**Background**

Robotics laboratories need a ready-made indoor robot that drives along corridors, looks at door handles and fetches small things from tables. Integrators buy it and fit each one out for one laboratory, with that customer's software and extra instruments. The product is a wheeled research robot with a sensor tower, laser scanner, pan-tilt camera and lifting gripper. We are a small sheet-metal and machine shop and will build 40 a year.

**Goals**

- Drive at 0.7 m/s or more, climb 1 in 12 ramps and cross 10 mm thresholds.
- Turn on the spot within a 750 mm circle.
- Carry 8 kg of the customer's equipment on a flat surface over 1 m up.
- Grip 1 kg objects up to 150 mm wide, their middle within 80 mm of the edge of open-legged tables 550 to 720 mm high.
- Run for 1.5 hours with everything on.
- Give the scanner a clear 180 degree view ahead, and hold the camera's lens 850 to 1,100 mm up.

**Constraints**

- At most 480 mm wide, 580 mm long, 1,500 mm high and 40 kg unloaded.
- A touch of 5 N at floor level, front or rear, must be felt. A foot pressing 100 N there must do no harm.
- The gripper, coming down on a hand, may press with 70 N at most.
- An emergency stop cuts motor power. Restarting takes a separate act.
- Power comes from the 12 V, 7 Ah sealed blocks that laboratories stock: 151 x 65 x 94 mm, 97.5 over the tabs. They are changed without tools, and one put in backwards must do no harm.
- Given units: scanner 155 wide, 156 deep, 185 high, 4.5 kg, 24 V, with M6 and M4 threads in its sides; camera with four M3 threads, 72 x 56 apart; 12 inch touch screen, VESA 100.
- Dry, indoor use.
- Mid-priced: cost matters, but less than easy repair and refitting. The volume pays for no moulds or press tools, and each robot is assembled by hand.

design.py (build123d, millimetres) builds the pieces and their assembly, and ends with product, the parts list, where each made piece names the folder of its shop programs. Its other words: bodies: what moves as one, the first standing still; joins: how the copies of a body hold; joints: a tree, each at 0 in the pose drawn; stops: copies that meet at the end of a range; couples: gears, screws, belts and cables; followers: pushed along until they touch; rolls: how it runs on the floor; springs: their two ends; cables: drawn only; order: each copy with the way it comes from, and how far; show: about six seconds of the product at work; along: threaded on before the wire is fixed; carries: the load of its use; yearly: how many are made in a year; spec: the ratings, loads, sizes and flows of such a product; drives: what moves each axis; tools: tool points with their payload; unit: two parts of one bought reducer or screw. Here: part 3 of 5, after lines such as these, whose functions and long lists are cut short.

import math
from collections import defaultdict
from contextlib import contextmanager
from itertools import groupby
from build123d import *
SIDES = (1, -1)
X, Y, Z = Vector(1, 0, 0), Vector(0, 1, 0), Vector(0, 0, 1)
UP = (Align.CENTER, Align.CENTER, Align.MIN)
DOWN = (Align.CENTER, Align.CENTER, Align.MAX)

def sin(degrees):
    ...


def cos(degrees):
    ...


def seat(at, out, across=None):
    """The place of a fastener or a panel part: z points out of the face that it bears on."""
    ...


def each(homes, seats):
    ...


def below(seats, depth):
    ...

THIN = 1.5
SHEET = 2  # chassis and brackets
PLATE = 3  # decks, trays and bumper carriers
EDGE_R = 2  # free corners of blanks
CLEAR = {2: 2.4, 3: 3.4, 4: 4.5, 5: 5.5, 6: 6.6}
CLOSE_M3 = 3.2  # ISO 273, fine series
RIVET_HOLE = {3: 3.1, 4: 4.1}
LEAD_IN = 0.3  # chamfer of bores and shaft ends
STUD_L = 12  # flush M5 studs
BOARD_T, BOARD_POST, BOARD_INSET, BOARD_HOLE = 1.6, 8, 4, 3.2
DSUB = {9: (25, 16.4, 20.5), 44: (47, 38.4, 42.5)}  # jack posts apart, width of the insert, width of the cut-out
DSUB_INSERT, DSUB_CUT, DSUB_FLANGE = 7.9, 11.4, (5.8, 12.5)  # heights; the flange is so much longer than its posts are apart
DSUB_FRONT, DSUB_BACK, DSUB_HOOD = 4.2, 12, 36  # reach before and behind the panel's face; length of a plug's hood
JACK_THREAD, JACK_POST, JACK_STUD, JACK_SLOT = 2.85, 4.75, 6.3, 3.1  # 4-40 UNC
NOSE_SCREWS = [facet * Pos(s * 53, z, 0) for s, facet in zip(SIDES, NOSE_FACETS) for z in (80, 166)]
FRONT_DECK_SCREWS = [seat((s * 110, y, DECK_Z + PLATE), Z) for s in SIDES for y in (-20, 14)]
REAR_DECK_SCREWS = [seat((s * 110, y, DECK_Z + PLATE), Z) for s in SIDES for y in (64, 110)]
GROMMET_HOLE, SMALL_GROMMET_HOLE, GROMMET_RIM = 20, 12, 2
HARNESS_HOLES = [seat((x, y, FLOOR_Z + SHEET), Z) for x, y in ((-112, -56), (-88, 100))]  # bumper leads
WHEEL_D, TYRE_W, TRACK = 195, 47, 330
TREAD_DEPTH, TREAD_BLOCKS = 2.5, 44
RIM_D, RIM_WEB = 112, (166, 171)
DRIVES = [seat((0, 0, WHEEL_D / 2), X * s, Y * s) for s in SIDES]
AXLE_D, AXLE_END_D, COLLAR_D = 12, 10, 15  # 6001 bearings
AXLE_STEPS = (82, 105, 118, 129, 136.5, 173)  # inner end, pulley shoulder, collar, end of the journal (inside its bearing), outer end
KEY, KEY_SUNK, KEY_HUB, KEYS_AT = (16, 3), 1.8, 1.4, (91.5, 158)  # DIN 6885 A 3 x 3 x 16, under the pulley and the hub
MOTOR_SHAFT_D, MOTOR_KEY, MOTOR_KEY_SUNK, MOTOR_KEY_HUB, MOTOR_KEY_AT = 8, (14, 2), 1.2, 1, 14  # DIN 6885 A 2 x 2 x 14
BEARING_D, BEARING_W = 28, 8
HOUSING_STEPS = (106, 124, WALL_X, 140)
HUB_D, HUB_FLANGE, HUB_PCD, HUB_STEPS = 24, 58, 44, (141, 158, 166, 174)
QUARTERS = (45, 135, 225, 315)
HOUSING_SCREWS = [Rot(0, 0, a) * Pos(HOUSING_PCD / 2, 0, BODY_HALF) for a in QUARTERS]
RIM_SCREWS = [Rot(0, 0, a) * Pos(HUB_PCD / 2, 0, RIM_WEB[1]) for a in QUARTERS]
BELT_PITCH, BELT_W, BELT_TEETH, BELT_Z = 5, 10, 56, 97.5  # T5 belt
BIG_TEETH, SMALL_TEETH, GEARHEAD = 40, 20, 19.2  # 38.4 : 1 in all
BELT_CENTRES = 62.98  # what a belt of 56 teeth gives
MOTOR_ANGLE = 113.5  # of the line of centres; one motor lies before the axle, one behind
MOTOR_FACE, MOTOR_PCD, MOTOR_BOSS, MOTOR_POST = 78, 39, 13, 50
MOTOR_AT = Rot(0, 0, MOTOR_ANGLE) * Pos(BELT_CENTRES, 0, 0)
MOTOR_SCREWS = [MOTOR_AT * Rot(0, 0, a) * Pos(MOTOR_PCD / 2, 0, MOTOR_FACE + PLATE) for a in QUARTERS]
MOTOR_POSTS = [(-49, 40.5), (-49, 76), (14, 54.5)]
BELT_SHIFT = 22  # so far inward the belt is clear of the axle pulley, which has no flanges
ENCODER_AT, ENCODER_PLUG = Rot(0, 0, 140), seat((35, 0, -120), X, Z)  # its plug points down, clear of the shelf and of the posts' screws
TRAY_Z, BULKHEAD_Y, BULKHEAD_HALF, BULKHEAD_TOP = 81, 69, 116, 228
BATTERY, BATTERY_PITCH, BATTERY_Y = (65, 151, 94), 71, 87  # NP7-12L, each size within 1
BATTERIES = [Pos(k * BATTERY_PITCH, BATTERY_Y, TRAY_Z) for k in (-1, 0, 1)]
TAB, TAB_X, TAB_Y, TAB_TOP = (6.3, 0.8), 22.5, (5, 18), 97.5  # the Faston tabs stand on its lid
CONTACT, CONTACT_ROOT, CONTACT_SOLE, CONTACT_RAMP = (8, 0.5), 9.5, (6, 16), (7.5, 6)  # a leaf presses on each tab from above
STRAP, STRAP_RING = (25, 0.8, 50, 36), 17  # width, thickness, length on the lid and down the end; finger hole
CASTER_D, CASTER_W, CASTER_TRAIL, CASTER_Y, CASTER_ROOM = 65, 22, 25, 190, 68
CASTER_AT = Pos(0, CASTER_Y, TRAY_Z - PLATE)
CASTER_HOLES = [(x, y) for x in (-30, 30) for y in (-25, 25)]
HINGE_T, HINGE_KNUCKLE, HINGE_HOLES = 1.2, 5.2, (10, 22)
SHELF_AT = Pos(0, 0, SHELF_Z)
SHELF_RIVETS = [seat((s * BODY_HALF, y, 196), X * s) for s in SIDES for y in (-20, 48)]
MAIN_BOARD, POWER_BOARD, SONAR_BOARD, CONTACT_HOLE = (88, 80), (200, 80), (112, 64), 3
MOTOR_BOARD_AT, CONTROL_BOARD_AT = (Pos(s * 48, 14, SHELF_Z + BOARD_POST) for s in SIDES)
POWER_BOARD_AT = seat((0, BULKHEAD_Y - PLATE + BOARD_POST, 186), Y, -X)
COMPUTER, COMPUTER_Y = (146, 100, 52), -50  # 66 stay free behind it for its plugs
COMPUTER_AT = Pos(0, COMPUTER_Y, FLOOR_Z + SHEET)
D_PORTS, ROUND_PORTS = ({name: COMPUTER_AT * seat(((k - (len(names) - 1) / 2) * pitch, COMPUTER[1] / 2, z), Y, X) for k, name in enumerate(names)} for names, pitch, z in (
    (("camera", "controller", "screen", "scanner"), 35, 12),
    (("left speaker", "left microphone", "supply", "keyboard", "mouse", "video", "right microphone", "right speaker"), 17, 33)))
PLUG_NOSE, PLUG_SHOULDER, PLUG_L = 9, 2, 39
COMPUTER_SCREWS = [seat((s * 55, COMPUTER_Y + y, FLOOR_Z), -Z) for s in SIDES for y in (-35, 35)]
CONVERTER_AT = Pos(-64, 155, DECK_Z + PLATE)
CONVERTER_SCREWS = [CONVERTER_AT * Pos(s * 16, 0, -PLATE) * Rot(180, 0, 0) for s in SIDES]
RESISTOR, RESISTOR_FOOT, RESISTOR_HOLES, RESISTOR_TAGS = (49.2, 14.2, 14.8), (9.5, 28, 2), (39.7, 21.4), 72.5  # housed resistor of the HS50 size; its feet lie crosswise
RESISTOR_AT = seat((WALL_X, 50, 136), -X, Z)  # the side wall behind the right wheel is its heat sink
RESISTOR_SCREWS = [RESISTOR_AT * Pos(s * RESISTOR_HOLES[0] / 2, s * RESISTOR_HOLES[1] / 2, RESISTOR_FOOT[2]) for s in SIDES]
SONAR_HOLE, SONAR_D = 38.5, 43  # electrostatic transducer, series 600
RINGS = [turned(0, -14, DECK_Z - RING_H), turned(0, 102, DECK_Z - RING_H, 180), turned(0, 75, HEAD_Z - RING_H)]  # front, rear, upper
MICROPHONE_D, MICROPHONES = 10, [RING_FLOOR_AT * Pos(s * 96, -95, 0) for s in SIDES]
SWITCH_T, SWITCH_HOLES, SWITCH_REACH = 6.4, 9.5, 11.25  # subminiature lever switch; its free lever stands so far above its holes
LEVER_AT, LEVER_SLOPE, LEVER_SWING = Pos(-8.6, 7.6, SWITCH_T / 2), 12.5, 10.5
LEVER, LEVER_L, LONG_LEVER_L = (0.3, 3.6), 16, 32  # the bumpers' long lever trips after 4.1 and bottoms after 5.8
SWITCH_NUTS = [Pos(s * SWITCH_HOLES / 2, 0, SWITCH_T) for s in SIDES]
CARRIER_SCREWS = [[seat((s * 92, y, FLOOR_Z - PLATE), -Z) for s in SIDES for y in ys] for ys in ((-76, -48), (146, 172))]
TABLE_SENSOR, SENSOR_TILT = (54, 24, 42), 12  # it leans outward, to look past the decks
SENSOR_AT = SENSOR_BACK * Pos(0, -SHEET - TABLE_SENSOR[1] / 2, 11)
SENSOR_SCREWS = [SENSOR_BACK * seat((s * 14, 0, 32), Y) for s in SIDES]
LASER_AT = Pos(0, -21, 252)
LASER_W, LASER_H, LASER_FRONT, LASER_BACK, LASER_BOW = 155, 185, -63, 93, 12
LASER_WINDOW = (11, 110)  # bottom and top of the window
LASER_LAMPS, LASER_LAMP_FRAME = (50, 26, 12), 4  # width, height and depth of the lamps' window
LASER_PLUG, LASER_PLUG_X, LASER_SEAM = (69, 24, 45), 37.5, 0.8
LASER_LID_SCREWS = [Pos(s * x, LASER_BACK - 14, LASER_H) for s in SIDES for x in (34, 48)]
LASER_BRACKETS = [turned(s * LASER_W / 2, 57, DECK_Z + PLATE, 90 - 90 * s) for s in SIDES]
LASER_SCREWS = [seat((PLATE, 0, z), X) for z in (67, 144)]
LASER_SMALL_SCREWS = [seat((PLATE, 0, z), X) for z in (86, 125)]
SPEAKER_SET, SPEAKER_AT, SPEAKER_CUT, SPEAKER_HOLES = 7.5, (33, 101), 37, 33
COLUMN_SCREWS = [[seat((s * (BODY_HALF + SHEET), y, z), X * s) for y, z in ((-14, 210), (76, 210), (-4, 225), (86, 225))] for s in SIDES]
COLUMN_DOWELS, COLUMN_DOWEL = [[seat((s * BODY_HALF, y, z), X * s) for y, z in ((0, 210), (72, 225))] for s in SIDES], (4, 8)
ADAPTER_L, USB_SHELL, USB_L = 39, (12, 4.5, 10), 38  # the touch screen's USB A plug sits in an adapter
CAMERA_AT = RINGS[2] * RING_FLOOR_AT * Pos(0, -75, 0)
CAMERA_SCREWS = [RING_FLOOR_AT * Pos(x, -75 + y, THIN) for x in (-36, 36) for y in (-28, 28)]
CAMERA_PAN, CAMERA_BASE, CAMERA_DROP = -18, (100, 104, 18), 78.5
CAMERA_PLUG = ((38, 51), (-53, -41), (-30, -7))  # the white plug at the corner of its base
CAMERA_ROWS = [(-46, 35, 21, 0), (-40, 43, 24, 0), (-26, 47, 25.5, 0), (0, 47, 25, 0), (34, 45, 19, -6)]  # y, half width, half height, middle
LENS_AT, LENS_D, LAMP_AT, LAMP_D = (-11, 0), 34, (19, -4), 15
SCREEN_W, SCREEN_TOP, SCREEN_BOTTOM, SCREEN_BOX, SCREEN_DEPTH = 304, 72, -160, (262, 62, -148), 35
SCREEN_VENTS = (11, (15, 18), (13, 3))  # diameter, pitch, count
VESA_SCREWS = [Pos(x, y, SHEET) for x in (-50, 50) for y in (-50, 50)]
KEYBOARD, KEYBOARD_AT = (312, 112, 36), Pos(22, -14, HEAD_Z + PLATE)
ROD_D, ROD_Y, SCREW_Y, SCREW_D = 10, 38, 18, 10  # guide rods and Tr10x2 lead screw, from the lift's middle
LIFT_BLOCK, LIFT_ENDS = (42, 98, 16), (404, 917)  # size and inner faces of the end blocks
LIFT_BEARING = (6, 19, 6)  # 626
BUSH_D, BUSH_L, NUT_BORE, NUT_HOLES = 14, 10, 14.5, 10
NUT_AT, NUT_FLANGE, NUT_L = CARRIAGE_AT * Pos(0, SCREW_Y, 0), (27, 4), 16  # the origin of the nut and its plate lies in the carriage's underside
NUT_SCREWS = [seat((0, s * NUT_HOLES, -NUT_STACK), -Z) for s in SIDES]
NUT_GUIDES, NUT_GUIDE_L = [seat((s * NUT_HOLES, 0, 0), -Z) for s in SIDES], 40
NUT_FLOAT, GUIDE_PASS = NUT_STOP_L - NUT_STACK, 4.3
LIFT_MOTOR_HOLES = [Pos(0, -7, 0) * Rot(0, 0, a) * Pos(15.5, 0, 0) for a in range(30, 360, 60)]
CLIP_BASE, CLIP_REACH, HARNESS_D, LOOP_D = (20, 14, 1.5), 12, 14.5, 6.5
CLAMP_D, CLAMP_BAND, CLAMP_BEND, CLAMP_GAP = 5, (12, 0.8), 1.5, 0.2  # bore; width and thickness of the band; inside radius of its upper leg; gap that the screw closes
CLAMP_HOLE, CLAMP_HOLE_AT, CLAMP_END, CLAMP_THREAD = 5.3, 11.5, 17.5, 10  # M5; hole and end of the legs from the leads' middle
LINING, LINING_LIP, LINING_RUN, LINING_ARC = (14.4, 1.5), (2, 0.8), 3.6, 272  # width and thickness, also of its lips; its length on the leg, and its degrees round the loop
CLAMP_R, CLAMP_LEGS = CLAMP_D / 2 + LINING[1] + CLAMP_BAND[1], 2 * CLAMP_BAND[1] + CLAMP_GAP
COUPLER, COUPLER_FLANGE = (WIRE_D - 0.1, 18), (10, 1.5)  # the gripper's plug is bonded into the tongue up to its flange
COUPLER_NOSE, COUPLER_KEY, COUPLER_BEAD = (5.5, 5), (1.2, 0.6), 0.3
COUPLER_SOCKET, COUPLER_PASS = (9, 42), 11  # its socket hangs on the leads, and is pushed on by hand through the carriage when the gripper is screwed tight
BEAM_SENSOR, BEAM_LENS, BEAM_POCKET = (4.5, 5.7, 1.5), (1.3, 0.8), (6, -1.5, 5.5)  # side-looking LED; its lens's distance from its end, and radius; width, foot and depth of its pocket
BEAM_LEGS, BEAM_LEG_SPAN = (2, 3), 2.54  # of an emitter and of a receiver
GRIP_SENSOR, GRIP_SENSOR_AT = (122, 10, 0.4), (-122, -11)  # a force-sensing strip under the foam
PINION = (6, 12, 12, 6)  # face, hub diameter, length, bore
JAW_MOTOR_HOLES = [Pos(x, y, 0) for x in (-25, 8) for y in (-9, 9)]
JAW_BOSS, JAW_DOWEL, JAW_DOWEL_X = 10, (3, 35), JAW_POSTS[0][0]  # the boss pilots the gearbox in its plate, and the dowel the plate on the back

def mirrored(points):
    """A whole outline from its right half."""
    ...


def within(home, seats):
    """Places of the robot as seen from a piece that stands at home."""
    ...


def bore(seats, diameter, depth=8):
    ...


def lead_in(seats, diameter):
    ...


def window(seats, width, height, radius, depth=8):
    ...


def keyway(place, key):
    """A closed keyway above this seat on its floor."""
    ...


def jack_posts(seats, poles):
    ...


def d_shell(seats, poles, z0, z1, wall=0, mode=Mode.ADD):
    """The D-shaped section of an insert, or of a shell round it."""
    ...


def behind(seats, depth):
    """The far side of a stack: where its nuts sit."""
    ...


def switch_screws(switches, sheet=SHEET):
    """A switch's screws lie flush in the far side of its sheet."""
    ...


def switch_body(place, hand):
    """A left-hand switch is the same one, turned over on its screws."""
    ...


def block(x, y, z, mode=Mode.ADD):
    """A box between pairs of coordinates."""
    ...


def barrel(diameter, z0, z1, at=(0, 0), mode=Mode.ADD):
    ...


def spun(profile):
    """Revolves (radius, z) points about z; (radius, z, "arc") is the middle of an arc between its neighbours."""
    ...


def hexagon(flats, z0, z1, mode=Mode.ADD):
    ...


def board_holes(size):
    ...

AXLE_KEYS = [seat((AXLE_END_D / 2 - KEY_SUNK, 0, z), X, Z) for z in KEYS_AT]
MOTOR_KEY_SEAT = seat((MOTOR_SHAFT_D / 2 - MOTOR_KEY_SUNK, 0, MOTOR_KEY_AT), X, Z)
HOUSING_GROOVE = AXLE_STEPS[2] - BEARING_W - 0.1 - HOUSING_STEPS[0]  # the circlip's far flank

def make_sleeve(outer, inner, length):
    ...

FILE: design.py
def make_grommet(diameter, panel):
    hole = diameter / 2
    with BuildPart() as grommet:
        spun([(0.75 * hole, 2), (hole + GROMMET_RIM, 2), (hole + GROMMET_RIM, 0), (hole, 0), (hole, -panel), (hole + 0.8, -panel), (hole - 0.5, -panel - 2), (0.75 * hole, -panel - 2)])
        fillet(grommet.edges().group_by(Axis.Z)[-1], 0.8)
    return grommet.part


def make_clip(diameter):
    with BuildPart() as clip:
        Box(*CLIP_BASE, align=UP)
        block((-2, 2), (-4, 4), (0, CLIP_REACH))
        with Locations(seat((0, 0, CLIP_REACH), Y)):
            Cylinder(diameter / 2 + 1.2, 8)
            Cylinder(diameter / 2, 8, mode=Mode.SUBTRACT)
        block((-0.25, 0.25), (-4, 4), (CLIP_REACH, CLIP_REACH + diameter), Mode.SUBTRACT)  # it opens here
    return clip.part


def make_loop_clamp():
    width, thickness = CLAMP_BAND
    loop, bend, upper = CLAMP_R - thickness / 2, CLAMP_BEND + thickness / 2, CLAMP_LEGS - thickness / 2  # to the middle of the band
    fall = math.degrees(math.asin((CLAMP_R - upper - bend) / (loop + bend)))
    heel = (loop + bend) * cos(fall)
    with BuildPart() as band:
        with BuildLine(Plane.XZ) as path:
            Line((CLAMP_END, thickness / 2), (0, thickness / 2))
            CenterArc((0, CLAMP_R), loop, -90, -270 - fall)
            CenterArc((heel, upper + bend), bend, 180 - fall, 90 + fall)
            Line((heel, upper), (CLAMP_END, upper))
        with BuildSketch(Plane((CLAMP_END, 0, thickness / 2), Y, -X)):
            Rectangle(width, thickness)
        sweep(path=path.line)
        bore([Pos(CLAMP_HOLE_AT, 0, CLAMP_LEGS)], CLAMP_HOLE)
        fillet(band.edges().filter_by(Axis.Z).group_by(Axis.X)[-1], 0.4 * width)
    return band.part


def make_loop_clamp_lining():
    (width, thickness), (lap, lip) = CLAMP_BAND, LINING_LIP
    with BuildPart() as lining:
        with BuildSketch(Plane.YZ) as channel:  # it grips the band's edges
            with Locations((0, (thickness + LINING[1] - lip) / 2)):
                Rectangle(LINING[0], thickness + LINING[1] + lip)
            with Locations((0, thickness / 2)):
                Rectangle(width + 0.1, thickness + 0.1, mode=Mode.SUBTRACT)
            Rectangle(width - 2 * lap, lip, align=(Align.CENTER, Align.MAX), mode=Mode.SUBTRACT)
        extrude(amount=LINING_RUN)
        revolve(channel.sketch, Axis((0, 0, CLAMP_R), Y), LINING_ARC)
        split(bisect_by=Plane.XY)  # the screw presses the lips flat on the carriage
    return lining.part


def make_ground_sleeve(outer, inner, length):
    """A bearing's ring, a bush or a rod."""
    with BuildPart() as sleeve:
        add(make_sleeve(outer, inner, length))
        chamfer(sleeve.edges().filter_by(GeomType.CIRCLE), LEAD_IN)
    return sleeve.part


# Drive parts

PULLEYS = {BIG_TEETH: (0, 40, 8, AXLE_END_D, 5), SMALL_TEETH: (36, 23, 6, MOTOR_SHAFT_D, 4)}  # flange, hub, hub length, bore, set screw
PULLEY_KEYS = {BIG_TEETH: (KEY[1], KEY_SUNK, KEY_HUB), SMALL_TEETH: (MOTOR_KEY[1], MOTOR_KEY_SUNK, MOTOR_KEY_HUB)}  # width, depth in the shaft and in the hub
PULLEY_FACE, PULLEY_FLANGE = 12, 1.5
BELT_LEAN = math.degrees(math.asin((BIG_TEETH - SMALL_TEETH) * BELT_PITCH / (2 * math.pi * BELT_CENTRES)))
BELT_RUN = BELT_CENTRES * cos(BELT_LEAN)


def pitch_radius(teeth):
    return teeth * BELT_PITCH / (2 * math.pi)


def pulley_screw(teeth):
    """Where the set screw's axis leaves the hub; the pulley's origin lies in the middle of its teeth."""
    _, hub, hub_length, _, _ = PULLEYS[teeth]
    return seat((hub / 2, 0, -PULLEY_FACE / 2 - PULLEY_FLANGE - hub_length / 2), X)


def over_key(teeth):
    """From the hub's outside to the key, which the set screw bears on."""
    (_, hub, _, hole, _), (height, sunk_in, _) = PULLEYS[teeth], PULLEY_KEYS[teeth]
    return (hub - hole) / 2 - height + sunk_in


def make_pulley(teeth, phase):
    (rim, hub, hub_length, hole, screw), (key, _, key_depth) = PULLEYS[teeth], PULLEY_KEYS[teeth]
    tips, side = pitch_radius(teeth) - 0.52, PULLEY_FACE / 2 + PULLEY_FLANGE
    with BuildPart() as pulley:
        with BuildSketch():
            Circle(tips)
            with PolarLocations(tips, teeth, start_angle=phase):
                Polygon((0.3, 1.8), (-1.95, 0.9), (-1.95, -0.9), (0.3, -1.8), align=None, mode=Mode.SUBTRACT)
        extrude(amount=PULLEY_FACE / 2 if rim else side, both=True)
        for s in SIDES if rim else ():
            barrel(rim, s * PULLEY_FACE / 2, s * side)
        barrel(hub, -side - hub_length, -side)
        barrel(hole, -side - hub_length, side, mode=Mode.SUBTRACT)
        with Locations((0, 0, side)):
            Cone(hole / 2, hole / 2 + 0.4, 0.4, align=DOWN, mode=Mode.SUBTRACT)
        block((0, hole / 2 + key_depth), (-key / 2, key / 2), (-side - hub_length, side), Mode.SUBTRACT)
        bore([pulley_screw(teeth)], screw, hub / 2)
    return pulley.part


def on_belt(run, out):
    """The point that lies run along the belt from the top of the large pulley, and out from the pitch line."""
    big, small = pitch_radius(BIG_TEETH), pitch_radius(SMALL_TEETH)
    wrap = small * math.radians(180 - 2 * BELT_LEAN)
    if run < BELT_RUN:
        return (big + out) * sin(BELT_LEAN) + run * cos(BELT_LEAN), (big + out) * cos(BELT_LEAN) - run * sin(BELT_LEAN)
    if run < BELT_RUN + wrap:
        angle = 90 - BELT_LEAN - math.degrees((run - BELT_RUN) / small)
        return BELT_CENTRES + (small + out) * cos(angle), (small + out) * sin(angle)
    if run < 2 * BELT_RUN + wrap:
        x, y = on_belt(2 * BELT_RUN + wrap - run - 1e-9, out)
        return x, -y
    angle = BELT_LEAN - 90 - math.degrees((run - 2 * BELT_RUN - wrap) / big)
    return (big + out) * cos(angle), (big + out) * sin(angle)


BIG_PHASE = MOTOR_ANGLE + 90 - BELT_LEAN + 180 / BIG_TEETH  # the grooves meet the belt's teeth
SMALL_PHASE = 90 - BELT_LEAN + (BELT_RUN / BELT_PITCH - 0.5) * 360 / SMALL_TEETH


def make_belt():
    tooth = [(-1.325, -0.5), (-0.888, -1.7), (0.888, -1.7), (1.325, -0.5)]
    (x0, y0), (x1, y1) = on_belt(0, 0.5), on_belt(BELT_RUN, 0.5)
    with BuildPart() as belt:
        with BuildSketch():
            with BuildLine():
                Line((x0, y0), (x1, y1))
                ThreePointArc((x1, y1), (BELT_CENTRES + pitch_radius(SMALL_TEETH) + 0.5, 0), (x1, -y1))
                Line((x1, -y1), (x0, -y0))
                ThreePointArc((x0, -y0), (-pitch_radius(BIG_TEETH) - 0.5, 0), (x0, y0))
            make_face()
            Polygon(*[on_belt((k + 0.5) * BELT_PITCH + u, h) for k in range(BELT_TEETH) for u, h in tooth][::-1], align=None, mode=Mode.SUBTRACT)
        extrude(amount=BELT_W / 2, both=True)
    return belt.part


def make_motor_shaft(diameter, start, end, flat=0):
    """With a flat, or else with a keyway."""
    with BuildPart() as shaft:
        barrel(diameter, start, end)
        chamfer(shaft.edges().sort_by(Axis.Z)[-1], LEAD_IN)
        if flat:
            block((diameter / 2 - 0.5, diameter), (-diameter, diameter), (end - flat, end), Mode.SUBTRACT)
        else:
            keyway(MOTOR_KEY_SEAT, MOTOR_KEY)
    return shaft.part


def make_wheel_motor():
    with BuildPart() as motor:
        spun([(4.05, 3), (MOTOR_BOSS / 2, 3), (MOTOR_BOSS / 2, 0), (25.5, 0), (25.5, -35), (20, -35), (20, -113), (0, -113), (0, -6), (4.05, -6)])
        bore([Rot(0, 0, a) * Pos(MOTOR_PCD / 2, 0, 0) for a in QUARTERS], 4, 9)
        for s in SIDES:  # terminals
            block((18, 24), (s * 5 - 2, s * 5 + 2), (-109, -108))
    return motor.part


def make_wheel_encoder():
    with BuildPart() as encoder:
        barrel(30, -131, -113)
        block((0, 24), (-12, 12), (-128, -113))  # five-pin socket
        with Locations(ENCODER_PLUG):
            Box(4, 13, 12, align=DOWN)  # and its plug
    return encoder.part


def make_tyre():
    radius, half, base = WHEEL_D / 2, TYRE_W / 2, WHEEL_D / 2 - TREAD_DEPTH
    with BuildPart() as tyre:
        with BuildSketch(Plane.XZ) as section:
            Polygon((RIM_D / 2, -half + 5), (RIM_D / 2 + 14, -half), (base, -half), (base, half), (RIM_D / 2 + 14, half), (RIM_D / 2, half - 5), align=None)
            fillet(section.vertices().group_by(Axis.X)[-1], 11)
        revolve()
        with BuildSketch():  # the middle row of blocks runs on the floor
            Circle(radius)
            Circle(base - 1, mode=Mode.SUBTRACT)
            with PolarLocations(radius, TREAD_BLOCKS, start_angle=180 / TREAD_BLOCKS):
                Rectangle(2 * TREAD_DEPTH + 4, 3.5, mode=Mode.SUBTRACT)
        extrude(amount=4, both=True)
        for s in SIDES:  # slanted shoulder blocks, half a pitch on
            with Locations(*[Rot(0, 0, (k + 0.5) * 360 / TREAD_BLOCKS) * Pos(base - 1.7, 0, s * 12.5) * Rot(0, -s * 12, 0) * Rot(s * 25, 0, 0) for k in range(TREAD_BLOCKS)]):
                Box(5.4, 8.5, 11)
    return tyre.part


def make_rim():
    inner, outer = (z - TRACK / 2 for z in RIM_WEB)
    radius, half = RIM_D / 2, TYRE_W / 2 - 5
    with BuildPart() as rim:
        spun([(HUB_D / 2 + 0.1, inner), (radius - 3, inner), (radius - 3, -half), (radius, -half), (radius, half), (radius - 3, half), (radius - 3, outer), (HUB_D / 2 + 0.1, outer)])
        bore(below(RIM_SCREWS, TRACK / 2), CLEAR[5])
    return rim.part


CASTER_AXLE = Pos(0, CASTER_TRAIL, CASTER_D / 2 - CASTER_AT.position.Z) * Rot(0, 90, 0)


def make_caster_plate():
    with BuildPart() as plate:
        with BuildSketch():
            RectangleRounded(76, 66, 7)
        extrude(amount=-2)
        barrel(42, -6, -2)  # ball race
        barrel(10, -8.6, -6)  # kingpin
        barrel(15, -9.8, -8.6)
        bore([Pos(*at, 0) for at in CASTER_HOLES], CLEAR[5])
    return plate.part


def make_caster_fork():
    axle = CASTER_AXLE.position
    with BuildPart() as fork:
        barrel(44, -8.5, -6.05)
        for s in SIDES:
            with BuildSketch(Plane.YZ.offset(s * 14)):
                Polygon((-14, -8), (axle.Y - 6, axle.Z - 6), (axle.Y + 4, axle.Z - 8), (axle.Y + 9, axle.Z), (14, -8), align=None)
            extrude(amount=s * 2.5)
        barrel(10.1, -9, -6, mode=Mode.SUBTRACT)
        with Locations(CASTER_AXLE):
            Cylinder(4, 37)
    return fork.part


def make_caster_wheel():
    radius, half = CASTER_D / 2, CASTER_W / 2
    right = [(4.05, 13.9), (9, 13.9), (9, 4), (radius - 10.5, 4), (radius - 10.5, half), (radius - 7, half), (radius - 2.1, half - 2.1, "arc"), (radius, half - 7)]
    with BuildPart() as wheel:
        spun([*right, *[(r, -z, *arc) for r, z, *arc in right[::-1]]])
    return wheel.part


def make_lift_motor():
    with BuildPart() as motor:
        barrel(37, -22, 0, (0, -7))
        barrel(34.5, -52.8, -22, (0, -7))
        barrel(12, 0, 6)
        for s in SIDES:  # terminals
            block((s * 11 - 0.25, s * 11 + 0.25), (-8.5, -5.5), (-58.8, -52.8))
        bore([Pos(0, 0, 6)], 6.1, 12)
        bore(LIFT_MOTOR_HOLES, 3, 3.5)
    return motor.part


SCREW_SPAN = LIFT_ENDS[1] - LIFT_ENDS[0]


def make_lead_screw():
    end = LIFT_BEARING[0] / 2
    with BuildPart() as screw:
        spun([(0, -9), (end, -9), (end, 0), (SCREW_D / 2, 0), (SCREW_D / 2, SCREW_SPAN), (end, SCREW_SPAN), (end, SCREW_SPAN + 27), (0, SCREW_SPAN + 27)])
        chamfer([screw.edges().filter_by(GeomType.CIRCLE).sort_by(Axis.Z)[k] for k in (0, -1)], LEAD_IN)
        block((-SCREW_D, 0.5 - end), (-end, end), (SCREW_SPAN + 18, SCREW_SPAN + 27), Mode.SUBTRACT)  # flat for the coupling
    return screw.part


NUT_THREADS = below(NUT_SCREWS, SHEET), 3, NUT_FLANGE[1]


def make_lead_nut():
    hole, body, (rim, thickness) = SCREW_D / 2 + 0.05, NUT_BORE / 2 - 0.25, NUT_FLANGE
    with BuildPart() as nut:
        spun([(hole, NUT_L), (body, NUT_L), (body, 0), (rim / 2, 0), (rim / 2, -thickness), (hole, -thickness)])
        bore(below(NUT_GUIDES, -thickness), GUIDE_PASS, thickness)
        bore(*NUT_THREADS)
    return nut.part


COUPLING_SCREWS = [seat((-8, 0, z), -X) for z in (5, 17)]


def make_coupling():
    with BuildPart() as coupling:
        add(make_sleeve(16, LIFT_BEARING[0], 22))
        bore(COUPLING_SCREWS, 3)
    return coupling.part


WORM_BOX, WORM_BACK, WORM_CAN, WORM_TAGS = (46, 32, 25), -31.5, (24.4, 31), 8.05  # gearbox and its end toward the motor, motor, terminals
WORM_END = seat((WORM_BACK - WORM_CAN[1], 0, -WORM_BOX[2] / 2), -X, Y)


def make_jaw_gearbox():
    length, width, height = WORM_BOX
    with BuildPart() as gearbox:
        block((WORM_BACK, WORM_BACK + length), (-width / 2, width / 2), (-height, 0))
        fillet(gearbox.edges().filter_by(Axis.Z), 3)
        barrel(JAW_BOSS, 0, 0.8)
        barrel(PINION[3] + 0.1, -height, 0.8, mode=Mode.SUBTRACT)
        bore(JAW_MOTOR_HOLES, 3, 5)
    return gearbox.part


def make_jaw_motor():
    with BuildPart() as motor:
        with Locations(WORM_END):
            Cylinder(WORM_CAN[0] / 2, WORM_CAN[1], align=DOWN)
        fillet(motor.faces().sort_by(Axis.X)[0].edges(), 1.5)
        with Locations(WORM_END):
            Cylinder(4.9, 2.4, align=UP)  # rear bearing
    return motor.part


def make_jaw_motor_tags():
    with BuildPart() as tags:
        with Locations(*[WORM_END * Pos(s * WORM_TAGS, 0, 4) for s in SIDES]):
            Box(0.5, 2.8, 8)
            Cylinder(0.6, 3, rotation=(0, 90, 0), mode=Mode.SUBTRACT)
    return tags.part


# Supply, switches and sockets

def make_battery():
    width, length, height = BATTERY
    with BuildPart() as battery:
        block((-width / 2, width / 2), (0, length), (0, height))
        fillet(battery.edges().filter_by(Axis.Z), 3)
    return battery.part


def make_battery_tab():
    (width, thickness), (tip, root) = TAB, TAB_Y
    with BuildPart() as tab:
        block((-width / 2, width / 2), (tip, root), (TAB_TOP - thickness, TAB_TOP))
        block((-width / 2, width / 2), (root - thickness, root), (BATTERY[2], TAB_TOP))
        fillet(tab.edges().filter_by(Axis.X).group_by(Axis.Z)[-1].sort_by(Axis.Y)[-1], thickness)
    return tab.part


def make_pull_strap():
    (width, thickness, stuck, hanging), (_, end, top) = STRAP, BATTERY
    with BuildPart() as strap:
        block((-width / 2, width / 2), (end - stuck, end + thickness), (top, top + thickness))
        block((-width / 2, width / 2), (end, end + thickness), (top - hanging, top))
        fillet(strap.edges().filter_by(Axis.Y).group_by(Axis.Z)[0], 10)
        bore([seat((0, end + thickness, top - hanging + width / 2), Y)], STRAP_RING, thickness)
    return strap.part


CONTACTS = [Pos(b.position.X + s * TAB_X, POWER_BOARD_AT.position.Y + BOARD_T, TRAY_Z + TAB_TOP + CONTACT_ROOT) for b in BATTERIES for s in SIDES]


def make_battery_contact():
    (width, thickness), (run, rise), sole = CONTACT, CONTACT_RAMP, -CONTACT_ROOT - 0.2  # drawn into the tab; free, it stands 2.5 lower
    heel, toe = (BATTERY_Y - CONTACTS[0].position.Y + y for y in CONTACT_SOLE)
    underside = [(0, 0), (4, 0), (heel, sole), (toe, sole), (toe + run, sole + rise)]
    with BuildPart() as contact:
        with BuildSketch(Plane.YZ):
            Polygon(*underside, *[(y, z + thickness) for y, z in underside[::-1]], align=None)
        extrude(amount=width / 2, both=True)
        block((-width / 2, width / 2), (0, thickness), (-2.5, 2.5))
        block((-1.2, 1.2), (-BOARD_T - 1, 0), (-0.4, 0.4))
    return contact.part


def make_hinge_leaf(side):
    knuckles = (-24, 0, 24) if side > 0 else (-12, 12)
    with BuildPart() as leaf:
        block((side * 2.8, side * 17), (-30, 30), (0, HINGE_T))
        for y in knuckles:
            block((0, side * 3), (y - 5.9, y + 5.9), (0, HINGE_T))
        with Locations(*[seat((0, y, HINGE_KNUCKLE / 2), Y) for y in knuckles]):
            Cylinder(HINGE_KNUCKLE / 2, 11.8)
        with Locations(seat((0, 0, HINGE_KNUCKLE / 2), Y)):  # the pin is fast in the fixed leaf
            Cylinder(1.4 if side > 0 else 1.45, 59, mode=Mode.ADD if side > 0 else Mode.SUBTRACT)
        bore([Pos(side * HINGE_HOLES[0], v * HINGE_HOLES[1], HINGE_T) for v in SIDES], RIVET_HOLE[3])
    return leaf.part


def make_switch():
    with BuildPart() as switch:
        block((-9.9, 9.9), (-2.9, 7.3), (0, SWITCH_T))
        for x in (-8, 0.8, 8):  # solder tags
            block((x - 0.25, x + 0.25), (-9.3, -2.9), (1.6, 4.8))
        bore(SWITCH_NUTS, 2.35)
    return switch.part


def make_switch_lever(length):
    with BuildPart() as lever:
        with Locations(LEVER_AT * Rot(0, 0, LEVER_SLOPE)):
            Box(length, *LEVER, align=(Align.MIN, Align.CENTER, Align.CENTER))
            Cylinder(0.28, LEVER[1])
    return lever.part


def make_panel_part(thread, front, depth, socket=0):
    """A switch or socket with a threaded body, two solder tags and the given (radius, z) profile in front of the panel."""
    with BuildPart() as part:
        spun([(0, -depth), (thread / 2 - 0.5, -depth), (thread / 2 - 0.5, -9), (thread / 2, -9), (thread / 2, 0), *front, (0, front[-1][1])])
        for s in SIDES:
            block((s * thread / 4 - 0.25, s * thread / 4 + 0.25), (-1, 1), (-depth - 5, -depth))
        if socket:
            bore([Pos(0, 0, front[-1][1])], socket, 9)
    return part.part


def make_push_button():
    return make_panel_part(7, [(5, 0), (5, 2), (3, 2), (3, 7)], 16)


def make_stop_head():
    with BuildPart() as head:
        spun([(0, 4), (7, 4), (7, 13), (20, 13), (20, 16), (18.8, 18.7, "arc"), (16, 20.2), (8, 21.6, "arc"), (0, 22)])
    return head.part


def make_plug():
    with BuildPart() as plug:
        spun([(0, -6), (PLUG_NOSE / 2, -6), (PLUG_NOSE / 2, PLUG_SHOULDER), (6, PLUG_SHOULDER), (6, 26), (3.5, 32), (3, PLUG_L), (0, PLUG_L)])
    return plug.part


def make_adapter():
    with BuildPart() as adapter:
        spun([(0, -6), (PLUG_NOSE / 2, -6), (PLUG_NOSE / 2, PLUG_SHOULDER), (5, PLUG_SHOULDER), (5, 8), (0, 8)])
        with BuildSketch(Plane.XY.offset(8)):
            RectangleRounded(16, 12, 4)
        extrude(amount=ADAPTER_L - 8)
        with Locations((0, 0, ADAPTER_L)):
            Box(*USB_SHELL, align=DOWN, mode=Mode.SUBTRACT)
    return adapter.part


def make_usb_plug():
    with BuildPart() as plug:
        Box(*USB_SHELL, align=DOWN)
        with BuildSketch():
            RectangleRounded(15, 8, 2.5)
        extrude(amount=USB_L - 12)
        spun([(0, USB_L - 12), (3.5, USB_L - 12), (2, USB_L), (0, USB_L)])
    return plug.part


def make_d_socket(poles):
    length, height = DSUB[poles][0] + DSUB_FLANGE[0], DSUB_FLANGE[1]
    with BuildPart() as socket:
        block((-length / 2, length / 2), (-height / 2, height / 2), (-SHEET - 1, -SHEET))
        d_shell([HERE], poles, -SHEET, DSUB_FRONT)
        d_shell([HERE], poles, -DSUB_BACK, -SHEET - 1, 1.4)
        with Locations(*below(jack_posts([HERE], poles), SHEET)):  # threaded bushes
            Cylinder(2.6, JACK_STUD - SHEET, align=DOWN)
        bore(jack_posts([HERE], poles), JACK_THREAD)
    return socket.part


def make_jack_post():
    with BuildPart() as post:
        hexagon(JACK_POST, 0, JACK_POST)
        barrel(JACK_THREAD, -JACK_STUD, 0)
        bore([Pos(0, 0, JACK_POST)], JACK_THREAD, JACK_POST - 0.5)
    return post.part


JACK_EAR, JACK_SCREW = 4.8, 8  # thickness of a hood's ear; length of the screw through it


def make_d_plug(poles):
    """A plug with its hood; its origin lies on the panel that the socket is in."""
    apart = DSUB[poles][0]
    with BuildPart() as plug:
        with BuildSketch(Plane.XZ):
            Polygon(*[(x, JACK_POST + z) for x, z in mirrored([(apart / 2 + 4, 0), (apart / 2 + 4, JACK_EAR), (apart / 2 - 3.5, JACK_EAR), (apart / 2 - 3.5, 20), (8, DSUB_HOOD)])], align=None)
        extrude(amount=8, both=True)
        d_shell([HERE], poles, -1, JACK_POST, 0.5)
        d_shell([HERE], poles, -1, JACK_POST, mode=Mode.SUBTRACT)
        bore(below(jack_posts([HERE], poles), -JACK_POST - JACK_EAR), JACK_SLOT, JACK_EAR)
    return plug.part


def make_jack_screw():
    with BuildPart() as screw:
        barrel(JACK_THREAD, -JACK_SCREW, 0)
        barrel(4.7, 0, 2.8)
        hexagon(2.4, 1.3, 2.8, Mode.SUBTRACT)
    return screw.part


def coupler_nose(play, mode):
    """The keyed nose with its lead-in and the bead that snaps into the socket; the origin lies in the tongue's end."""
    root, radius, bead = -COUPLER_FLANGE[1], COUPLER_NOSE[0] / 2 + play, COUPLER_BEAD
    tip, middle = root - COUPLER_NOSE[1] - play, root - COUPLER_NOSE[1] / 2
    with BuildPart(mode=Mode.PRIVATE) as nose:
        spun([(0, root), (radius, root), (radius, middle + 2 * bead), (radius + bead, middle), (radius, middle - 2 * bead), (radius, tip + 0.5), (radius - 0.5, tip), (0, tip)])
        block((0, radius + COUPLER_KEY[1]), [s * (COUPLER_KEY[0] / 2 + play) for s in SIDES], (tip + 0.5, root))
    add(nose.part, mode=mode)


def make_gripper_plug():
    with BuildPart() as plug:
        barrel(COUPLER[0], 0, COUPLER[1])
        barrel(COUPLER_FLANGE[0], -COUPLER_FLANGE[1], 0)
        coupler_nose(0, Mode.ADD)
    return plug.part


def make_gripper_socket():
    (diameter, length), mouth = COUPLER_SOCKET, -COUPLER_FLANGE[1]
    with BuildPart() as socket:
        barrel(diameter, mouth - length, mouth)
        chamfer(socket.edges().filter_by(GeomType.CIRCLE), LEAD_IN)
        coupler_nose(0.03, Mode.SUBTRACT)
        lead_in([Pos(0, 0, mouth)], COUPLER_NOSE[0])
    return socket.part


def make_speaker():
    with BuildPart() as speaker:
        with BuildSketch():
            RectangleRounded(40, 40, 3)
        extrude(amount=1.5)
        spun([(0, 0), (18.2, 0), (15, -8), (15, -18), (0, -18)])
        for s in SIDES:  # terminals
            block((s * 3 - 1.2, s * 3 + 1.2), (-17.5, -14), (-9.5, -9))
        with Locations((0, 0, 1.5)):
            Cone(6, 16.5, 6, align=DOWN, mode=Mode.SUBTRACT)
        bore([Pos(u * SPEAKER_HOLES / 2, v * SPEAKER_HOLES / 2, 1.5) for u in SIDES for v in SIDES], 3.2, 1.5)
    return speaker.part


def make_microphone():
    with BuildPart() as microphone:
        spun([(0, -7), (4, -7), (MICROPHONE_D / 2, -6), (MICROPHONE_D / 2, THIN), (6.5, THIN), (6.5, THIN + 1.5), (0, THIN + 1.5)])
    return microphone.part


# Sensors and computers

def make_transducer():
    with BuildPart() as transducer:
        spun([(0, -0.3), (SONAR_HOLE / 2 - 1.5, -0.3), (SONAR_HOLE / 2 - 0.6, -THIN), (SONAR_D / 2, -THIN), (SONAR_D / 2, -THIN - 1.5), (19, -THIN - 1.5), (19, -8.5), (0, -8.5)])
        for s in SIDES:  # terminals
            block((s * 4 - 1.4, s * 4 + 1.4), (-0.25, 0.25), (-13, -8.5))
    return transducer.part


def beam_legs(legs):
    return [BEAM_LEG_SPAN * (n / (legs - 1) - 0.5) for n in range(legs)]


def make_beam_sensor(case, lens, legs):
    """It lies on its back, with its lens over the origin and its legs along y."""
    (width, length, thickness), (from_end, radius) = case, lens
    with BuildPart() as sensor:
        block((-width / 2, width / 2), (-from_end, length - from_end), (0, thickness))
        with Locations((0, 0, thickness)):
            Sphere(radius)
        with Locations(*[(x, 0, 0.5) for x in beam_legs(legs)]):
            Box(0.5, BEAM_SENSOR[1] + 1, 0.5, align=(Align.CENTER, Align.MIN, Align.MIN))  # cropped
    return sensor.part


def make_grip_sensor():
    with BuildPart() as strip:
        Box(*GRIP_SENSOR, align=UP)
    return strip.part


SENSOR_THREADS = within(SENSOR_AT, below(SENSOR_SCREWS, SHEET))


def make_table_sensor():
    length, width, height = TABLE_SENSOR
    with BuildPart() as sensor:
        Box(length, width, height, align=UP)
        fillet(sensor.edges(), 4)
        window([Pos(0, 0, height)], length - 12, width - 10, 3, 1)  # its lenses look up
        bore(SENSOR_THREADS, 3)
    return sensor.part


COMPUTER_JACKS = below(jack_posts(within(COMPUTER_AT, D_PORTS.values()), 9), -JACK_POST), JACK_THREAD, JACK_POST - 0.5


def make_computer():
    width, length, height = COMPUTER
    with BuildPart() as computer:
        block((-width / 2, width / 2), (-length / 2, length / 2), (0, height))
        with Locations((0, 0, height)), GridLocations(10, 0, 13, 1):
            Box(6, length, 16, mode=Mode.SUBTRACT)  # cooling ribs
        for x, wide in ((-17, 17), (-48, 22)):  # video and network sockets
            block((x - wide / 2, x + wide / 2), (-length / 2 - 5, -length / 2), (9, 19))
        ports = within(COMPUTER_AT, D_PORTS.values())
        window(ports, DSUB[9][2], DSUB_CUT, 1.5, SHEET)
        d_shell(ports, 9, -SHEET, DSUB_FRONT)
        with Locations(*jack_posts(ports, 9)):
            Cylinder(JACK_POST / 2, JACK_POST, align=UP)
        bore(*COMPUTER_JACKS)
        bore(within(COMPUTER_AT, ROUND_PORTS.values()), PLUG_NOSE, 9)
        bore(within(COMPUTER_AT, below(COMPUTER_SCREWS, SHEET)), 4)
    return computer.part

def make_converter():
    with BuildPart() as converter:
        block((-29, 29), (-20, 20), (0, 186))
        block((-46, -29), (-20, 20), (0, 134))
        fillet(converter.edges().filter_by(Axis.Z), 3)
        bore(within(CONVERTER_AT, below(CONVERTER_SCREWS, PLATE)), 4)
    return converter.part


def make_resistor():
    (length, width, height), (foot, span, thick) = RESISTOR, RESISTOR_FOOT
    with BuildPart() as resistor:
        Box(length, width, height, align=UP)
        fillet(resistor.edges().filter_by(Axis.X).group_by(Axis.Z)[-1], 3)
        with Locations(*[(s * RESISTOR_HOLES[0] / 2, s * span / 4) for s in SIDES]):
            Box(foot, span / 2, thick, align=UP)
        with Locations((0, 0, height / 2)):
            Cylinder(1, RESISTOR_TAGS, rotation=(0, 90, 0))  # solder tags
        bore(within(RESISTOR_AT, RESISTOR_SCREWS), CLOSE_M3, thick)
    return resistor.part


LASER_STEP = 10  # the back half of the scanner starts this far behind the mirror's axis
LASER_CHEEK = (5, 30)  # thickness and radius of the cheeks that sweep from the back half into the foot
LASER_THREADS = [(within(LASER_AT, below(each(LASER_BRACKETS, screws), PLATE)), size, 11) for screws, size in ((LASER_SCREWS, 6), (LASER_SMALL_SCREWS, 4))]


def make_laser_housing():
    half, (low, high), (wide, tall, deep) = LASER_W / 2, LASER_WINDOW, LASER_LAMPS
    with BuildPart() as housing:
        with BuildSketch() as plan:
            with BuildLine():
                ThreePointArc((-half + 4, LASER_FRONT + LASER_BOW), (0, LASER_FRONT), (half - 4, LASER_FRONT + LASER_BOW))
                Polyline(*mirrored([(half - 4, LASER_FRONT + LASER_BOW), (half, -20), (half, LASER_BACK)]))
            make_face()
            fillet(plan.vertices().filter_by(lambda v: abs(v.Y + 20) > 1), 4)
        extrude(amount=LASER_H)
        chamfer(housing.faces().sort_by(Axis.Z)[-1].edges() + housing.faces().sort_by(Axis.Z)[0].edges(), 3)
        block((-half, half), (LASER_FRONT, LASER_STEP), (low, high), Mode.SUBTRACT)
        for s in SIDES:
            with BuildSketch(Plane.YZ.offset(s * half)):
                with Locations((LASER_STEP - LASER_CHEEK[1], low + LASER_CHEEK[1])):
                    Rectangle(LASER_CHEEK[1], LASER_CHEEK[1], align=(Align.MIN, Align.MAX))
                    Circle(LASER_CHEEK[1], mode=Mode.SUBTRACT)
            extrude(amount=-s * LASER_CHEEK[0])
        barrel(50, low, high, mode=Mode.SUBTRACT)  # the mirror's room
        bore([Pos(0, 0, high + 10)], 8.1, 10)
        block((-wide / 2, wide / 2), (LASER_FRONT, LASER_FRONT + deep), (LASER_H - tall, LASER_H), Mode.SUBTRACT)  # the lamps' window
        bore(LASER_LID_SCREWS, 7, 1)  # sunk screw heads
        bore(LASER_LID_SCREWS, 3, 3)
        with Locations((0, LASER_BACK, 70)), GridLocations(14, 0, 9, 1):
            Box(7, 12, 110, mode=Mode.SUBTRACT)  # cooling ribs
        for holes in LASER_THREADS:
            bore(*holes)
    return housing.part


def make_laser_window():
    low, high = LASER_WINDOW
    with BuildPart() as pane:
        spun([(25, low), (61, low), (61, low + 24), (44, low + 28), (59, high), (56, high), (41, low + 27), (25, low + 27)])
        block((-72, 72), (LASER_STEP - 2, LASER_STEP), (low, high))
        block((-72, 72), (LASER_STEP, 72), (low, high), Mode.SUBTRACT)
        barrel(50, low, high, mode=Mode.SUBTRACT)
    return pane.part


def make_laser_lamps():
    wide, tall, deep = LASER_LAMPS
    front, foot, top = LASER_FRONT + 2, LASER_H - tall, LASER_H - 3
    pane = seat((0, front, (foot + top) / 2), -Y, X)
    with BuildPart() as lamps:
        block((-wide / 2, wide / 2), (front, LASER_FRONT + deep), (foot, top))
        window([pane], wide - 2 * LASER_LAMP_FRAME, top - foot - 2 * LASER_LAMP_FRAME, 1, 1.5)
        with Locations(pane * Pos(0, 0, -1.5)), GridLocations(13, 0, 3, 1):
            Cylinder(3.5, 2)
    return lamps.part


def make_laser_plug():
    width, depth, height = LASER_PLUG
    with BuildPart() as plug:
        block((-width / 2, width / 2), (LASER_BACK, LASER_BACK + depth), (LASER_H - height, LASER_H))
        fillet(plug.faces().sort_by(Axis.Z)[-1].edges(), EDGE_R)
        with BuildSketch(Plane.XY.offset(LASER_H - 8)):  # the seam of its lid
            with Locations((0, LASER_BACK + depth / 2)):
                Rectangle(width, depth)
                Rectangle(width - 2 * LASER_SEAM, depth - 2 * LASER_SEAM, mode=Mode.SUBTRACT)
        extrude(amount=LASER_SEAM, mode=Mode.SUBTRACT)
    return plug.part


def make_laser_mirror():
    with BuildPart() as rotor:
        barrel(40, 42, LASER_WINDOW[1] - 0.1)
        split(bisect_by=Plane((0, 0, 66), X, (0, 1, 1)))
        barrel(8, LASER_WINDOW[1] - 0.1, LASER_WINDOW[1] + 10)
    return rotor.part


def make_camera_base():
    width, depth, height = CAMERA_BASE
    with BuildPart() as base:
        with BuildSketch():
            RectangleRounded(width, depth, 14)
        extrude(amount=-height)
        chamfer(base.faces().sort_by(Axis.Z)[0].edges(), 3)
        bore([seat((0, 0, -height), -Z)], 30.1, 6)
        bore(within(CAMERA_AT, below(each(RINGS[2:], CAMERA_SCREWS), THIN)), 3, 7)
        block(*CAMERA_PLUG, Mode.SUBTRACT)
    return base.part


def make_camera_plug():
    with BuildPart() as plug:
        block(*CAMERA_PLUG)
        chamfer(plug.faces().sort_by(Axis.Z)[0].edges(), 1.5)
    return plug.part


def make_camera_yoke():
    top = -CAMERA_BASE[2] - 0.1
    with BuildPart() as yoke:
        spun([(0, top + 6), (15, top + 6), (15, top), (42, top), (40, top - 10), (0, top - 10)])
        for s in SIDES:
            with BuildSketch(Plane.YZ.offset(s * 25.2)):
                with BuildLine():
                    Polyline((-10, -CAMERA_DROP), (-10, top - 8), (11, top - 8), (10, -CAMERA_DROP))
                    ThreePointArc((10, -CAMERA_DROP), (0, -CAMERA_DROP - 10), (-10, -CAMERA_DROP))
                make_face()
            extrude(amount=s * 12.5)
        bore([seat((s * 25.2, 0, -CAMERA_DROP), X * -s) for s in SIDES], 10.1, 6)
    return yoke.part


CAMERA_EYES = [seat((x, CAMERA_ROWS[0][0], z), -Y) for x, z in (LENS_AT, LAMP_AT)]


def make_camera_head():
    with BuildPart() as head:
        for y, wide, high, middle in CAMERA_ROWS:
            with BuildSketch(Plane.XZ.offset(-y)):
                with Locations((0, middle)):
                    Ellipse(wide, high)
        loft()
        for s in SIDES:  # the yoke's arms reach in behind the face, over the visor
            block((s * 25, s * 60), (-27, 40), (-13, 30), Mode.SUBTRACT)
        with Locations(Rot(0, 90, 0)):
            Cylinder(5, 60)
        bore(CAMERA_EYES[:1], LENS_D)
        bore(CAMERA_EYES[1:], LAMP_D)
    return head.part


def make_camera_eye(diameter):
    radius = diameter / 2
    with BuildPart() as eye:
        spun([(0, -8), (radius, -8), (radius, -1), (0.8 * radius, -1), (0.7 * radius, -4), (0.4 * radius, -3, "arc"), (0, -2.6)])
    return eye.part


def make_screen_case():
    width, top, bottom = SCREEN_BOX
    with BuildPart() as case:
        block((-width / 2, width / 2), (bottom, top), (-SCREEN_DEPTH + 10, 0))
        fillet(case.edges().filter_by(Axis.X).group_by(Axis.Z)[-1], 3)
        block((-SCREEN_W / 2 + 2, SCREEN_W / 2 - 2), (SCREEN_BOTTOM + 2, SCREEN_TOP - 2), (-SCREEN_DEPTH, -SCREEN_DEPTH + 10))
        bore(below(VESA_SCREWS, SHEET), 4)
        with Locations(*[(s * 141, -45, -SCREEN_DEPTH + 10) for s in SIDES]), GridLocations(0, 10, 1, 10):
            Box(5, 5, 6, mode=Mode.SUBTRACT)  # side vents
        with Locations((0, 2.5, 0)), GridLocations(*SCREEN_VENTS[1], *SCREEN_VENTS[2]):
            Cylinder(2, 6, mode=Mode.SUBTRACT)  # vents behind the plate's holes
        with Locations((118, 50, 0), (118, -85, 0)):
            Cylinder(2.7, 1.6, align=UP)  # case screws
    return case.part


SCREEN_MID = (SCREEN_TOP + SCREEN_BOTTOM) / 2
SCREEN_OPENING = (248, 186)


def make_screen_bezel():
    with BuildPart() as bezel:
        with BuildSketch(Plane.XY.offset(-SCREEN_DEPTH)):
            with Locations((0, SCREEN_MID)):
                RectangleRounded(SCREEN_W + 3, SCREEN_TOP - SCREEN_BOTTOM + 4, 4)
                Rectangle(*SCREEN_OPENING, mode=Mode.SUBTRACT)
        extrude(amount=-7)
    return bezel.part


def make_screen_glass():
    with BuildPart() as glass:
        with Locations((0, SCREEN_MID, -SCREEN_DEPTH)):
            Box(*[side - 3 for side in SCREEN_OPENING], 4, align=DOWN)
    return glass.part


def make_keyboard():
    length, depth, height = KEYBOARD
    slope = 7
    with BuildPart() as keyboard:
        with BuildSketch(Plane.YZ):
            Polygon((-depth / 2 + 10, 0), (depth / 2, 0), (depth / 2, height - depth * math.tan(math.radians(slope))), (-depth / 2 + 4, height), (-depth / 2, height - 8), (-depth / 2, 15), align=None)
        extrude(amount=length / 2, both=True)
        with BuildSketch(Plane.XZ):
            Polygon(*mirrored([(length / 2 - 12, 0), (length / 2, 16), (length / 2, height - 3), (length / 2 - 3, height)]), align=None)
        extrude(amount=depth, both=True, mode=Mode.INTERSECT)
        with BuildSketch(Plane.XZ.offset(depth / 2 - 34)):  # the arch between its feet
            with BuildLine():
                ThreePointArc((-125, 0), (0, 13), (125, 0))
                Line((125, 0), (-125, 0))
            make_face()
        extrude(amount=34, mode=Mode.SUBTRACT)
        with Locations(Pos(0, 6, height - (depth / 2 + 6) * math.tan(math.radians(slope))) * Rot(-slope, 0, 0)), GridLocations(19, 18, 15, 5):
            Box(16, 15, 5)  # keys
        block((-length / 2, length / 2), (-depth / 2, 0.8 - depth / 2), (22, 22.8), Mode.SUBTRACT)  # the seam of its shells
        with Locations(seat((0, 1 - depth / 2, 17), -Y)):
            Cylinder(3.5, 3, align=UP)  # the knob of its cord outlet
    return keyboard.part


# The order of assembly; each step also enters its copies' places, bodies and joins

PLACES, BODIES, JOINS, ORDER = defaultdict(list), defaultdict(list, base=[]), [], []
FASTENERS, BENCHES, LEVER_JOINTS, FOLLOWERS = {}, [ORDER], [], []
HERE = Location()


def xyz(where):
    return [round(v, 3) + 0 for v in (where.position if isinstance(where, Location) else Vector(where))]


def outward(place):
    return Plane(place).z_dir


def enter(name, place, body="base"):
    PLACES[name].append(place)
    copy = f"{name}-{len(PLACES[name])}"
    BODIES[body].append(copy)
    return copy


def step(copies, way=None, travel=40):
    BENCHES[-1].append({"put": copies, **({"from": xyz(way), "travel": travel} if way is not None else {})})
    return copies


def along_path(copies, *moves):
    """These come by several straight moves, given from their place outward."""
    BENCHES[-1].append({"put": copies, "path": [xyz(move) for move in moves]})


def put(name, place, way=None, travel=40, body="base", **joined):
    """One copy, which comes from the side way; press="Plate-1" joins it to that."""
    copy = enter(name, place, body)
    JOINS.extend([copy, other, kind] for kind, others in joined.items() for other in ([others] if isinstance(others, str) else others))
    return step([copy], way, travel)[0]


def fit(name, seats, travel=12, body="base", side=1, **joined):
    """Copies that each come along the axis of their seat."""
    copies, by_way = [enter(name, s, body) for s in seats], defaultdict(list)
    JOINS.extend([copy, other, kind] for kind, other in joined.items() for copy in copies)
    for copy, s in zip(copies, seats):
        by_way[tuple(xyz(outward(s) * side))].append(copy)
    for way, together in by_way.items():
        step(together, way, travel)
    return copies


def standard(kind, norm, size, finish="zinc steel"):
    FASTENERS[f"{kind} {size}"] = {"bought": f"{norm} {size}", "finish": finish}
    return f"{kind} {size}"


SCREW_KINDS = {"ISO7380": "Button screw", "ISO4762": "Cap screw", "ISO10642": "Countersunk screw", "ISO4026": "Set screw"}


def screw(size, length, seats, norm="ISO7380", body="base", reach=8):
    return fit(standard(SCREW_KINDS[norm], norm, f"M{size}x{length}", "blackened steel"), seats, length + reach, body)


def clinch(size, seats, stack, sheet, body="base"):
    """Nuts in the back of the last sheet under these screws."""
    fit(standard("Clinch nut", "CLINCH", f"M{size}"), behind(seats, stack), 4, body, press=sheet)


def standoff(length, seats, sheet):
    fit(standard("Standoff", "STANDOFF", f"M3x{length}"), seats, length + 4, side=-1, press=sheet)


def stud(seats, sheet):
    fit(standard("Stud", "STUD", f"M5x{STUD_L}"), seats, STUD_L + 4, side=-1, press=sheet)


def dowel(size, seats, sunk_in, holder, body="base"):
    """Dowels that are pressed in so far under their seats."""
    return fit(standard("Dowel", "ISO2338", f"{size[0]}x{size[1]}", "steel"), below(seats, sunk_in), sunk_in + 4, body, press=holder)


def rivet(size, grip, seats, body="base"):
    return fit(standard("Rivet", "RIVET", f"{size}x{grip:g}", "aluminium"), seats, 12, body)


@contextmanager
def bench(name):
    """What is built inside is built aside, as a group."""
    BENCHES.append([])
    yield
    ORDER.append({"group": name, "steps": BENCHES.pop()})


def mount(name, way, travel):
    step([f"@{name}"], way, travel)


def board_posts(sheet, place, size):
    standoff(BOARD_POST, below(each([place], board_holes(size)), BOARD_T + BOARD_POST), sheet)


def board_on(name, place, size):
    board = put(name, place, outward(place), 20)
    screw(3, 6, each([place], board_holes(size)))
    return board


def hinge(name, on, place, axis=None, **more):
    return {"name": name, "type": "hinge", "on": on, "moves": name, "at": xyz(place), "axis": xyz(outward(place) if axis is None else axis), **more}


def slide(name, on, place, axis, travel):
    return {"name": name, "type": "slide", "on": on, "moves": name, "at": xyz(place), "axis": xyz(axis), "range": travel}


def lock_nut(size, seats, body="base"):
    return fit(standard("Lock nut", "ISO10511", f"M{size}"), seats, 12, body)


def set_screw(size, length, seats, walls, body="base"):
    """Set screws with thread lock; each goes in until its tip bears on what lies so deep under its seat."""
    return screw(size, length, [s * Pos(0, 0, length - wall) for s, wall in zip(seats, walls)], "ISO4026", body)


def switch_on(screwed_at, worked_by, body="base", sheet=SHEET, hand=1, kind="Microswitch", held=0):
    """It is screwed through a sheet, or without one into tapped holes; its lever may be held so many degrees in."""
    name, place = f"switch lever {len(LEVER_JOINTS) + 1}", switch_body(screwed_at, hand)
    _, lever = step([enter(kind, place, body), enter(f"{kind} lever", place * LEVER_AT * Rot(0, 0, -held) * LEVER_AT.inverse(), name)], outward(screwed_at), 25)
    if sheet:
        screw(2, 12 if sheet < PLATE else 14, switch_screws([screwed_at], sheet), "ISO10642", body)
        lock_nut(2, each([screwed_at], SWITCH_NUTS), body)
    else:
        screw(2, 10, each([screwed_at], SWITCH_NUTS), "ISO4762", body)
    LEVER_JOINTS.append(hinge(name, body, place * LEVER_AT, -outward(place), range=[-held, LEVER_SWING - held]))
    FOLLOWERS.append({"joint": name, "between": [lever, worked_by], "toward": -1})


def bearing(size, place, way, travel, shaft, body):
    inner, outer = step([enter(f"Bearing {size} inner ring", place, body), enter(f"Bearing {size} outer ring", place)], way, travel)
    if shaft:
        JOINS.append([inner, shaft, "press"])
    return inner, outer


def panel_part(name, place, thread):
    fit(name, [place], 55)
    fit(f"Panel nut M{thread}", behind([place], SHEET), 30)


def d_socket(name, place, poles):
    fit(name, [place], side=-1)
    fit("Jack post", jack_posts([place], poles))


# Chassis and drives
chassis = put("Chassis", HERE)
clinch(3, NOSE_SCREWS, THIN + SHEET, chassis)
clinch(4, FRONT_DECK_SCREWS + REAR_DECK_SCREWS, PLATE + SHEET, chassis)
clinch(4, CARRIER_SCREWS[0] + CARRIER_SCREWS[1], PLATE + SHEET, chassis)
clinch(5, COLUMN_SCREWS[0] + COLUMN_SCREWS[1], 2 * SHEET, chassis)
dowel(COLUMN_DOWEL, COLUMN_DOWELS[0] + COLUMN_DOWELS[1], COLUMN_DOWEL[1] / 2, chassis)
clinch(3, RESISTOR_SCREWS, RESISTOR_FOOT[2] + SHEET, chassis)
fit("Wall grommet", HARNESS_HOLES, snap=chassis)
HANDS = ("right", "left")
for hand, drive in zip(HANDS, DRIVES):
    out, wheel = outward(drive), f"{hand} wheel"
    with bench(f"{hand} axle"):
        axle = put("Axle", drive * Pos(0, 0, AXLE_STEPS[0]), body=wheel)
        rings = [bearing(6001, drive * Pos(0, 0, z), out * way, 50, axle, wheel)[1] for z, way in ((AXLE_STEPS[2] - BEARING_W, -1), (AXLE_STEPS[3], 1))]
        housing = put("Bearing housing", drive * Pos(0, 0, HOUSING_STEPS[0]), out, 70, press=rings)  # warmed, so that no force passes through the balls
        put("Circlip", drive * Pos(0, 0, HOUSING_STEPS[0] + HOUSING_GROOVE - 1.2), -out, 35, snap=housing)
    mount(f"{hand} axle", -out, 50)
    screw(4, 8, each([drive], HOUSING_SCREWS))
    pulley = drive * Pos(0, 0, BELT_Z)
    fit("Key", [drive * AXLE_KEYS[0]], body=wheel)
    put("Axle pulley", pulley, -out, 28, wheel)
    set_screw(5, 12, [pulley * pulley_screw(BIG_TEETH)], [over_key(BIG_TEETH)], wheel)
for hand, drive in zip(HANDS, DRIVES):
    out, rotor, motor = outward(drive), f"{hand} motor shaft", drive * MOTOR_AT * Pos(0, 0, MOTOR_FACE)
    posts = [drive * Pos(*at, MOTOR_FACE + PLATE) for at in MOTOR_POSTS]
    with bench(f"{hand} motor"):
        put("Motor plate", drive * Pos(0, 0, MOTOR_FACE))
        step([enter("Wheel motor", motor), enter("Wheel encoder", motor * ENCODER_AT), enter("Wheel motor shaft", motor, rotor)], -out, 35)
        screw(4, 10, each([drive], MOTOR_SCREWS), "ISO4762")
        pulley, belt = drive * MOTOR_AT * Pos(0, 0, BELT_Z), drive * Rot(0, 0, MOTOR_ANGLE) * Pos(0, 0, BELT_Z)
        fit("Motor key", [motor * MOTOR_KEY_SEAT], body=rotor)
        put("Motor pulley", pulley, out, 25, rotor)
        set_screw(4, 6, [pulley * pulley_screw(SMALL_TEETH)], [over_key(SMALL_TEETH)], rotor)
        along_path([enter("Timing belt", belt)], Plane(belt).x_dir * BELT_CENTRES / 2, out * 20)  # its wide end passes over the small pulley's flange
        fit("Motor post", posts)
        screw(4, 10, behind(posts, PLATE), reach=130)  # along the motor
    along_path([f"@{hand} motor"], -out * BELT_SHIFT, Y * 260)  # the belt slides onto the axle pulley from the side
    screw(4, 8, below(posts, -MOTOR_POST - SHEET))

# Electronics, battery bay and caster
fit("Braking resistor", [RESISTOR_AT])  # on thermal paste
screw(3, 6, RESISTOR_SCREWS, reach=20)
with bench("shelf"):
    shelf = put("Board shelf", SHELF_AT)
    for name, place in (("Motor board", MOTOR_BOARD_AT), ("Controller board", CONTROL_BOARD_AT)):
        board_posts(shelf, place, MAIN_BOARD)
        board_on(name, place, MAIN_BOARD)
mount("shelf", Y, 230)
rivet(3, 2 * SHEET, SHELF_RIVETS)
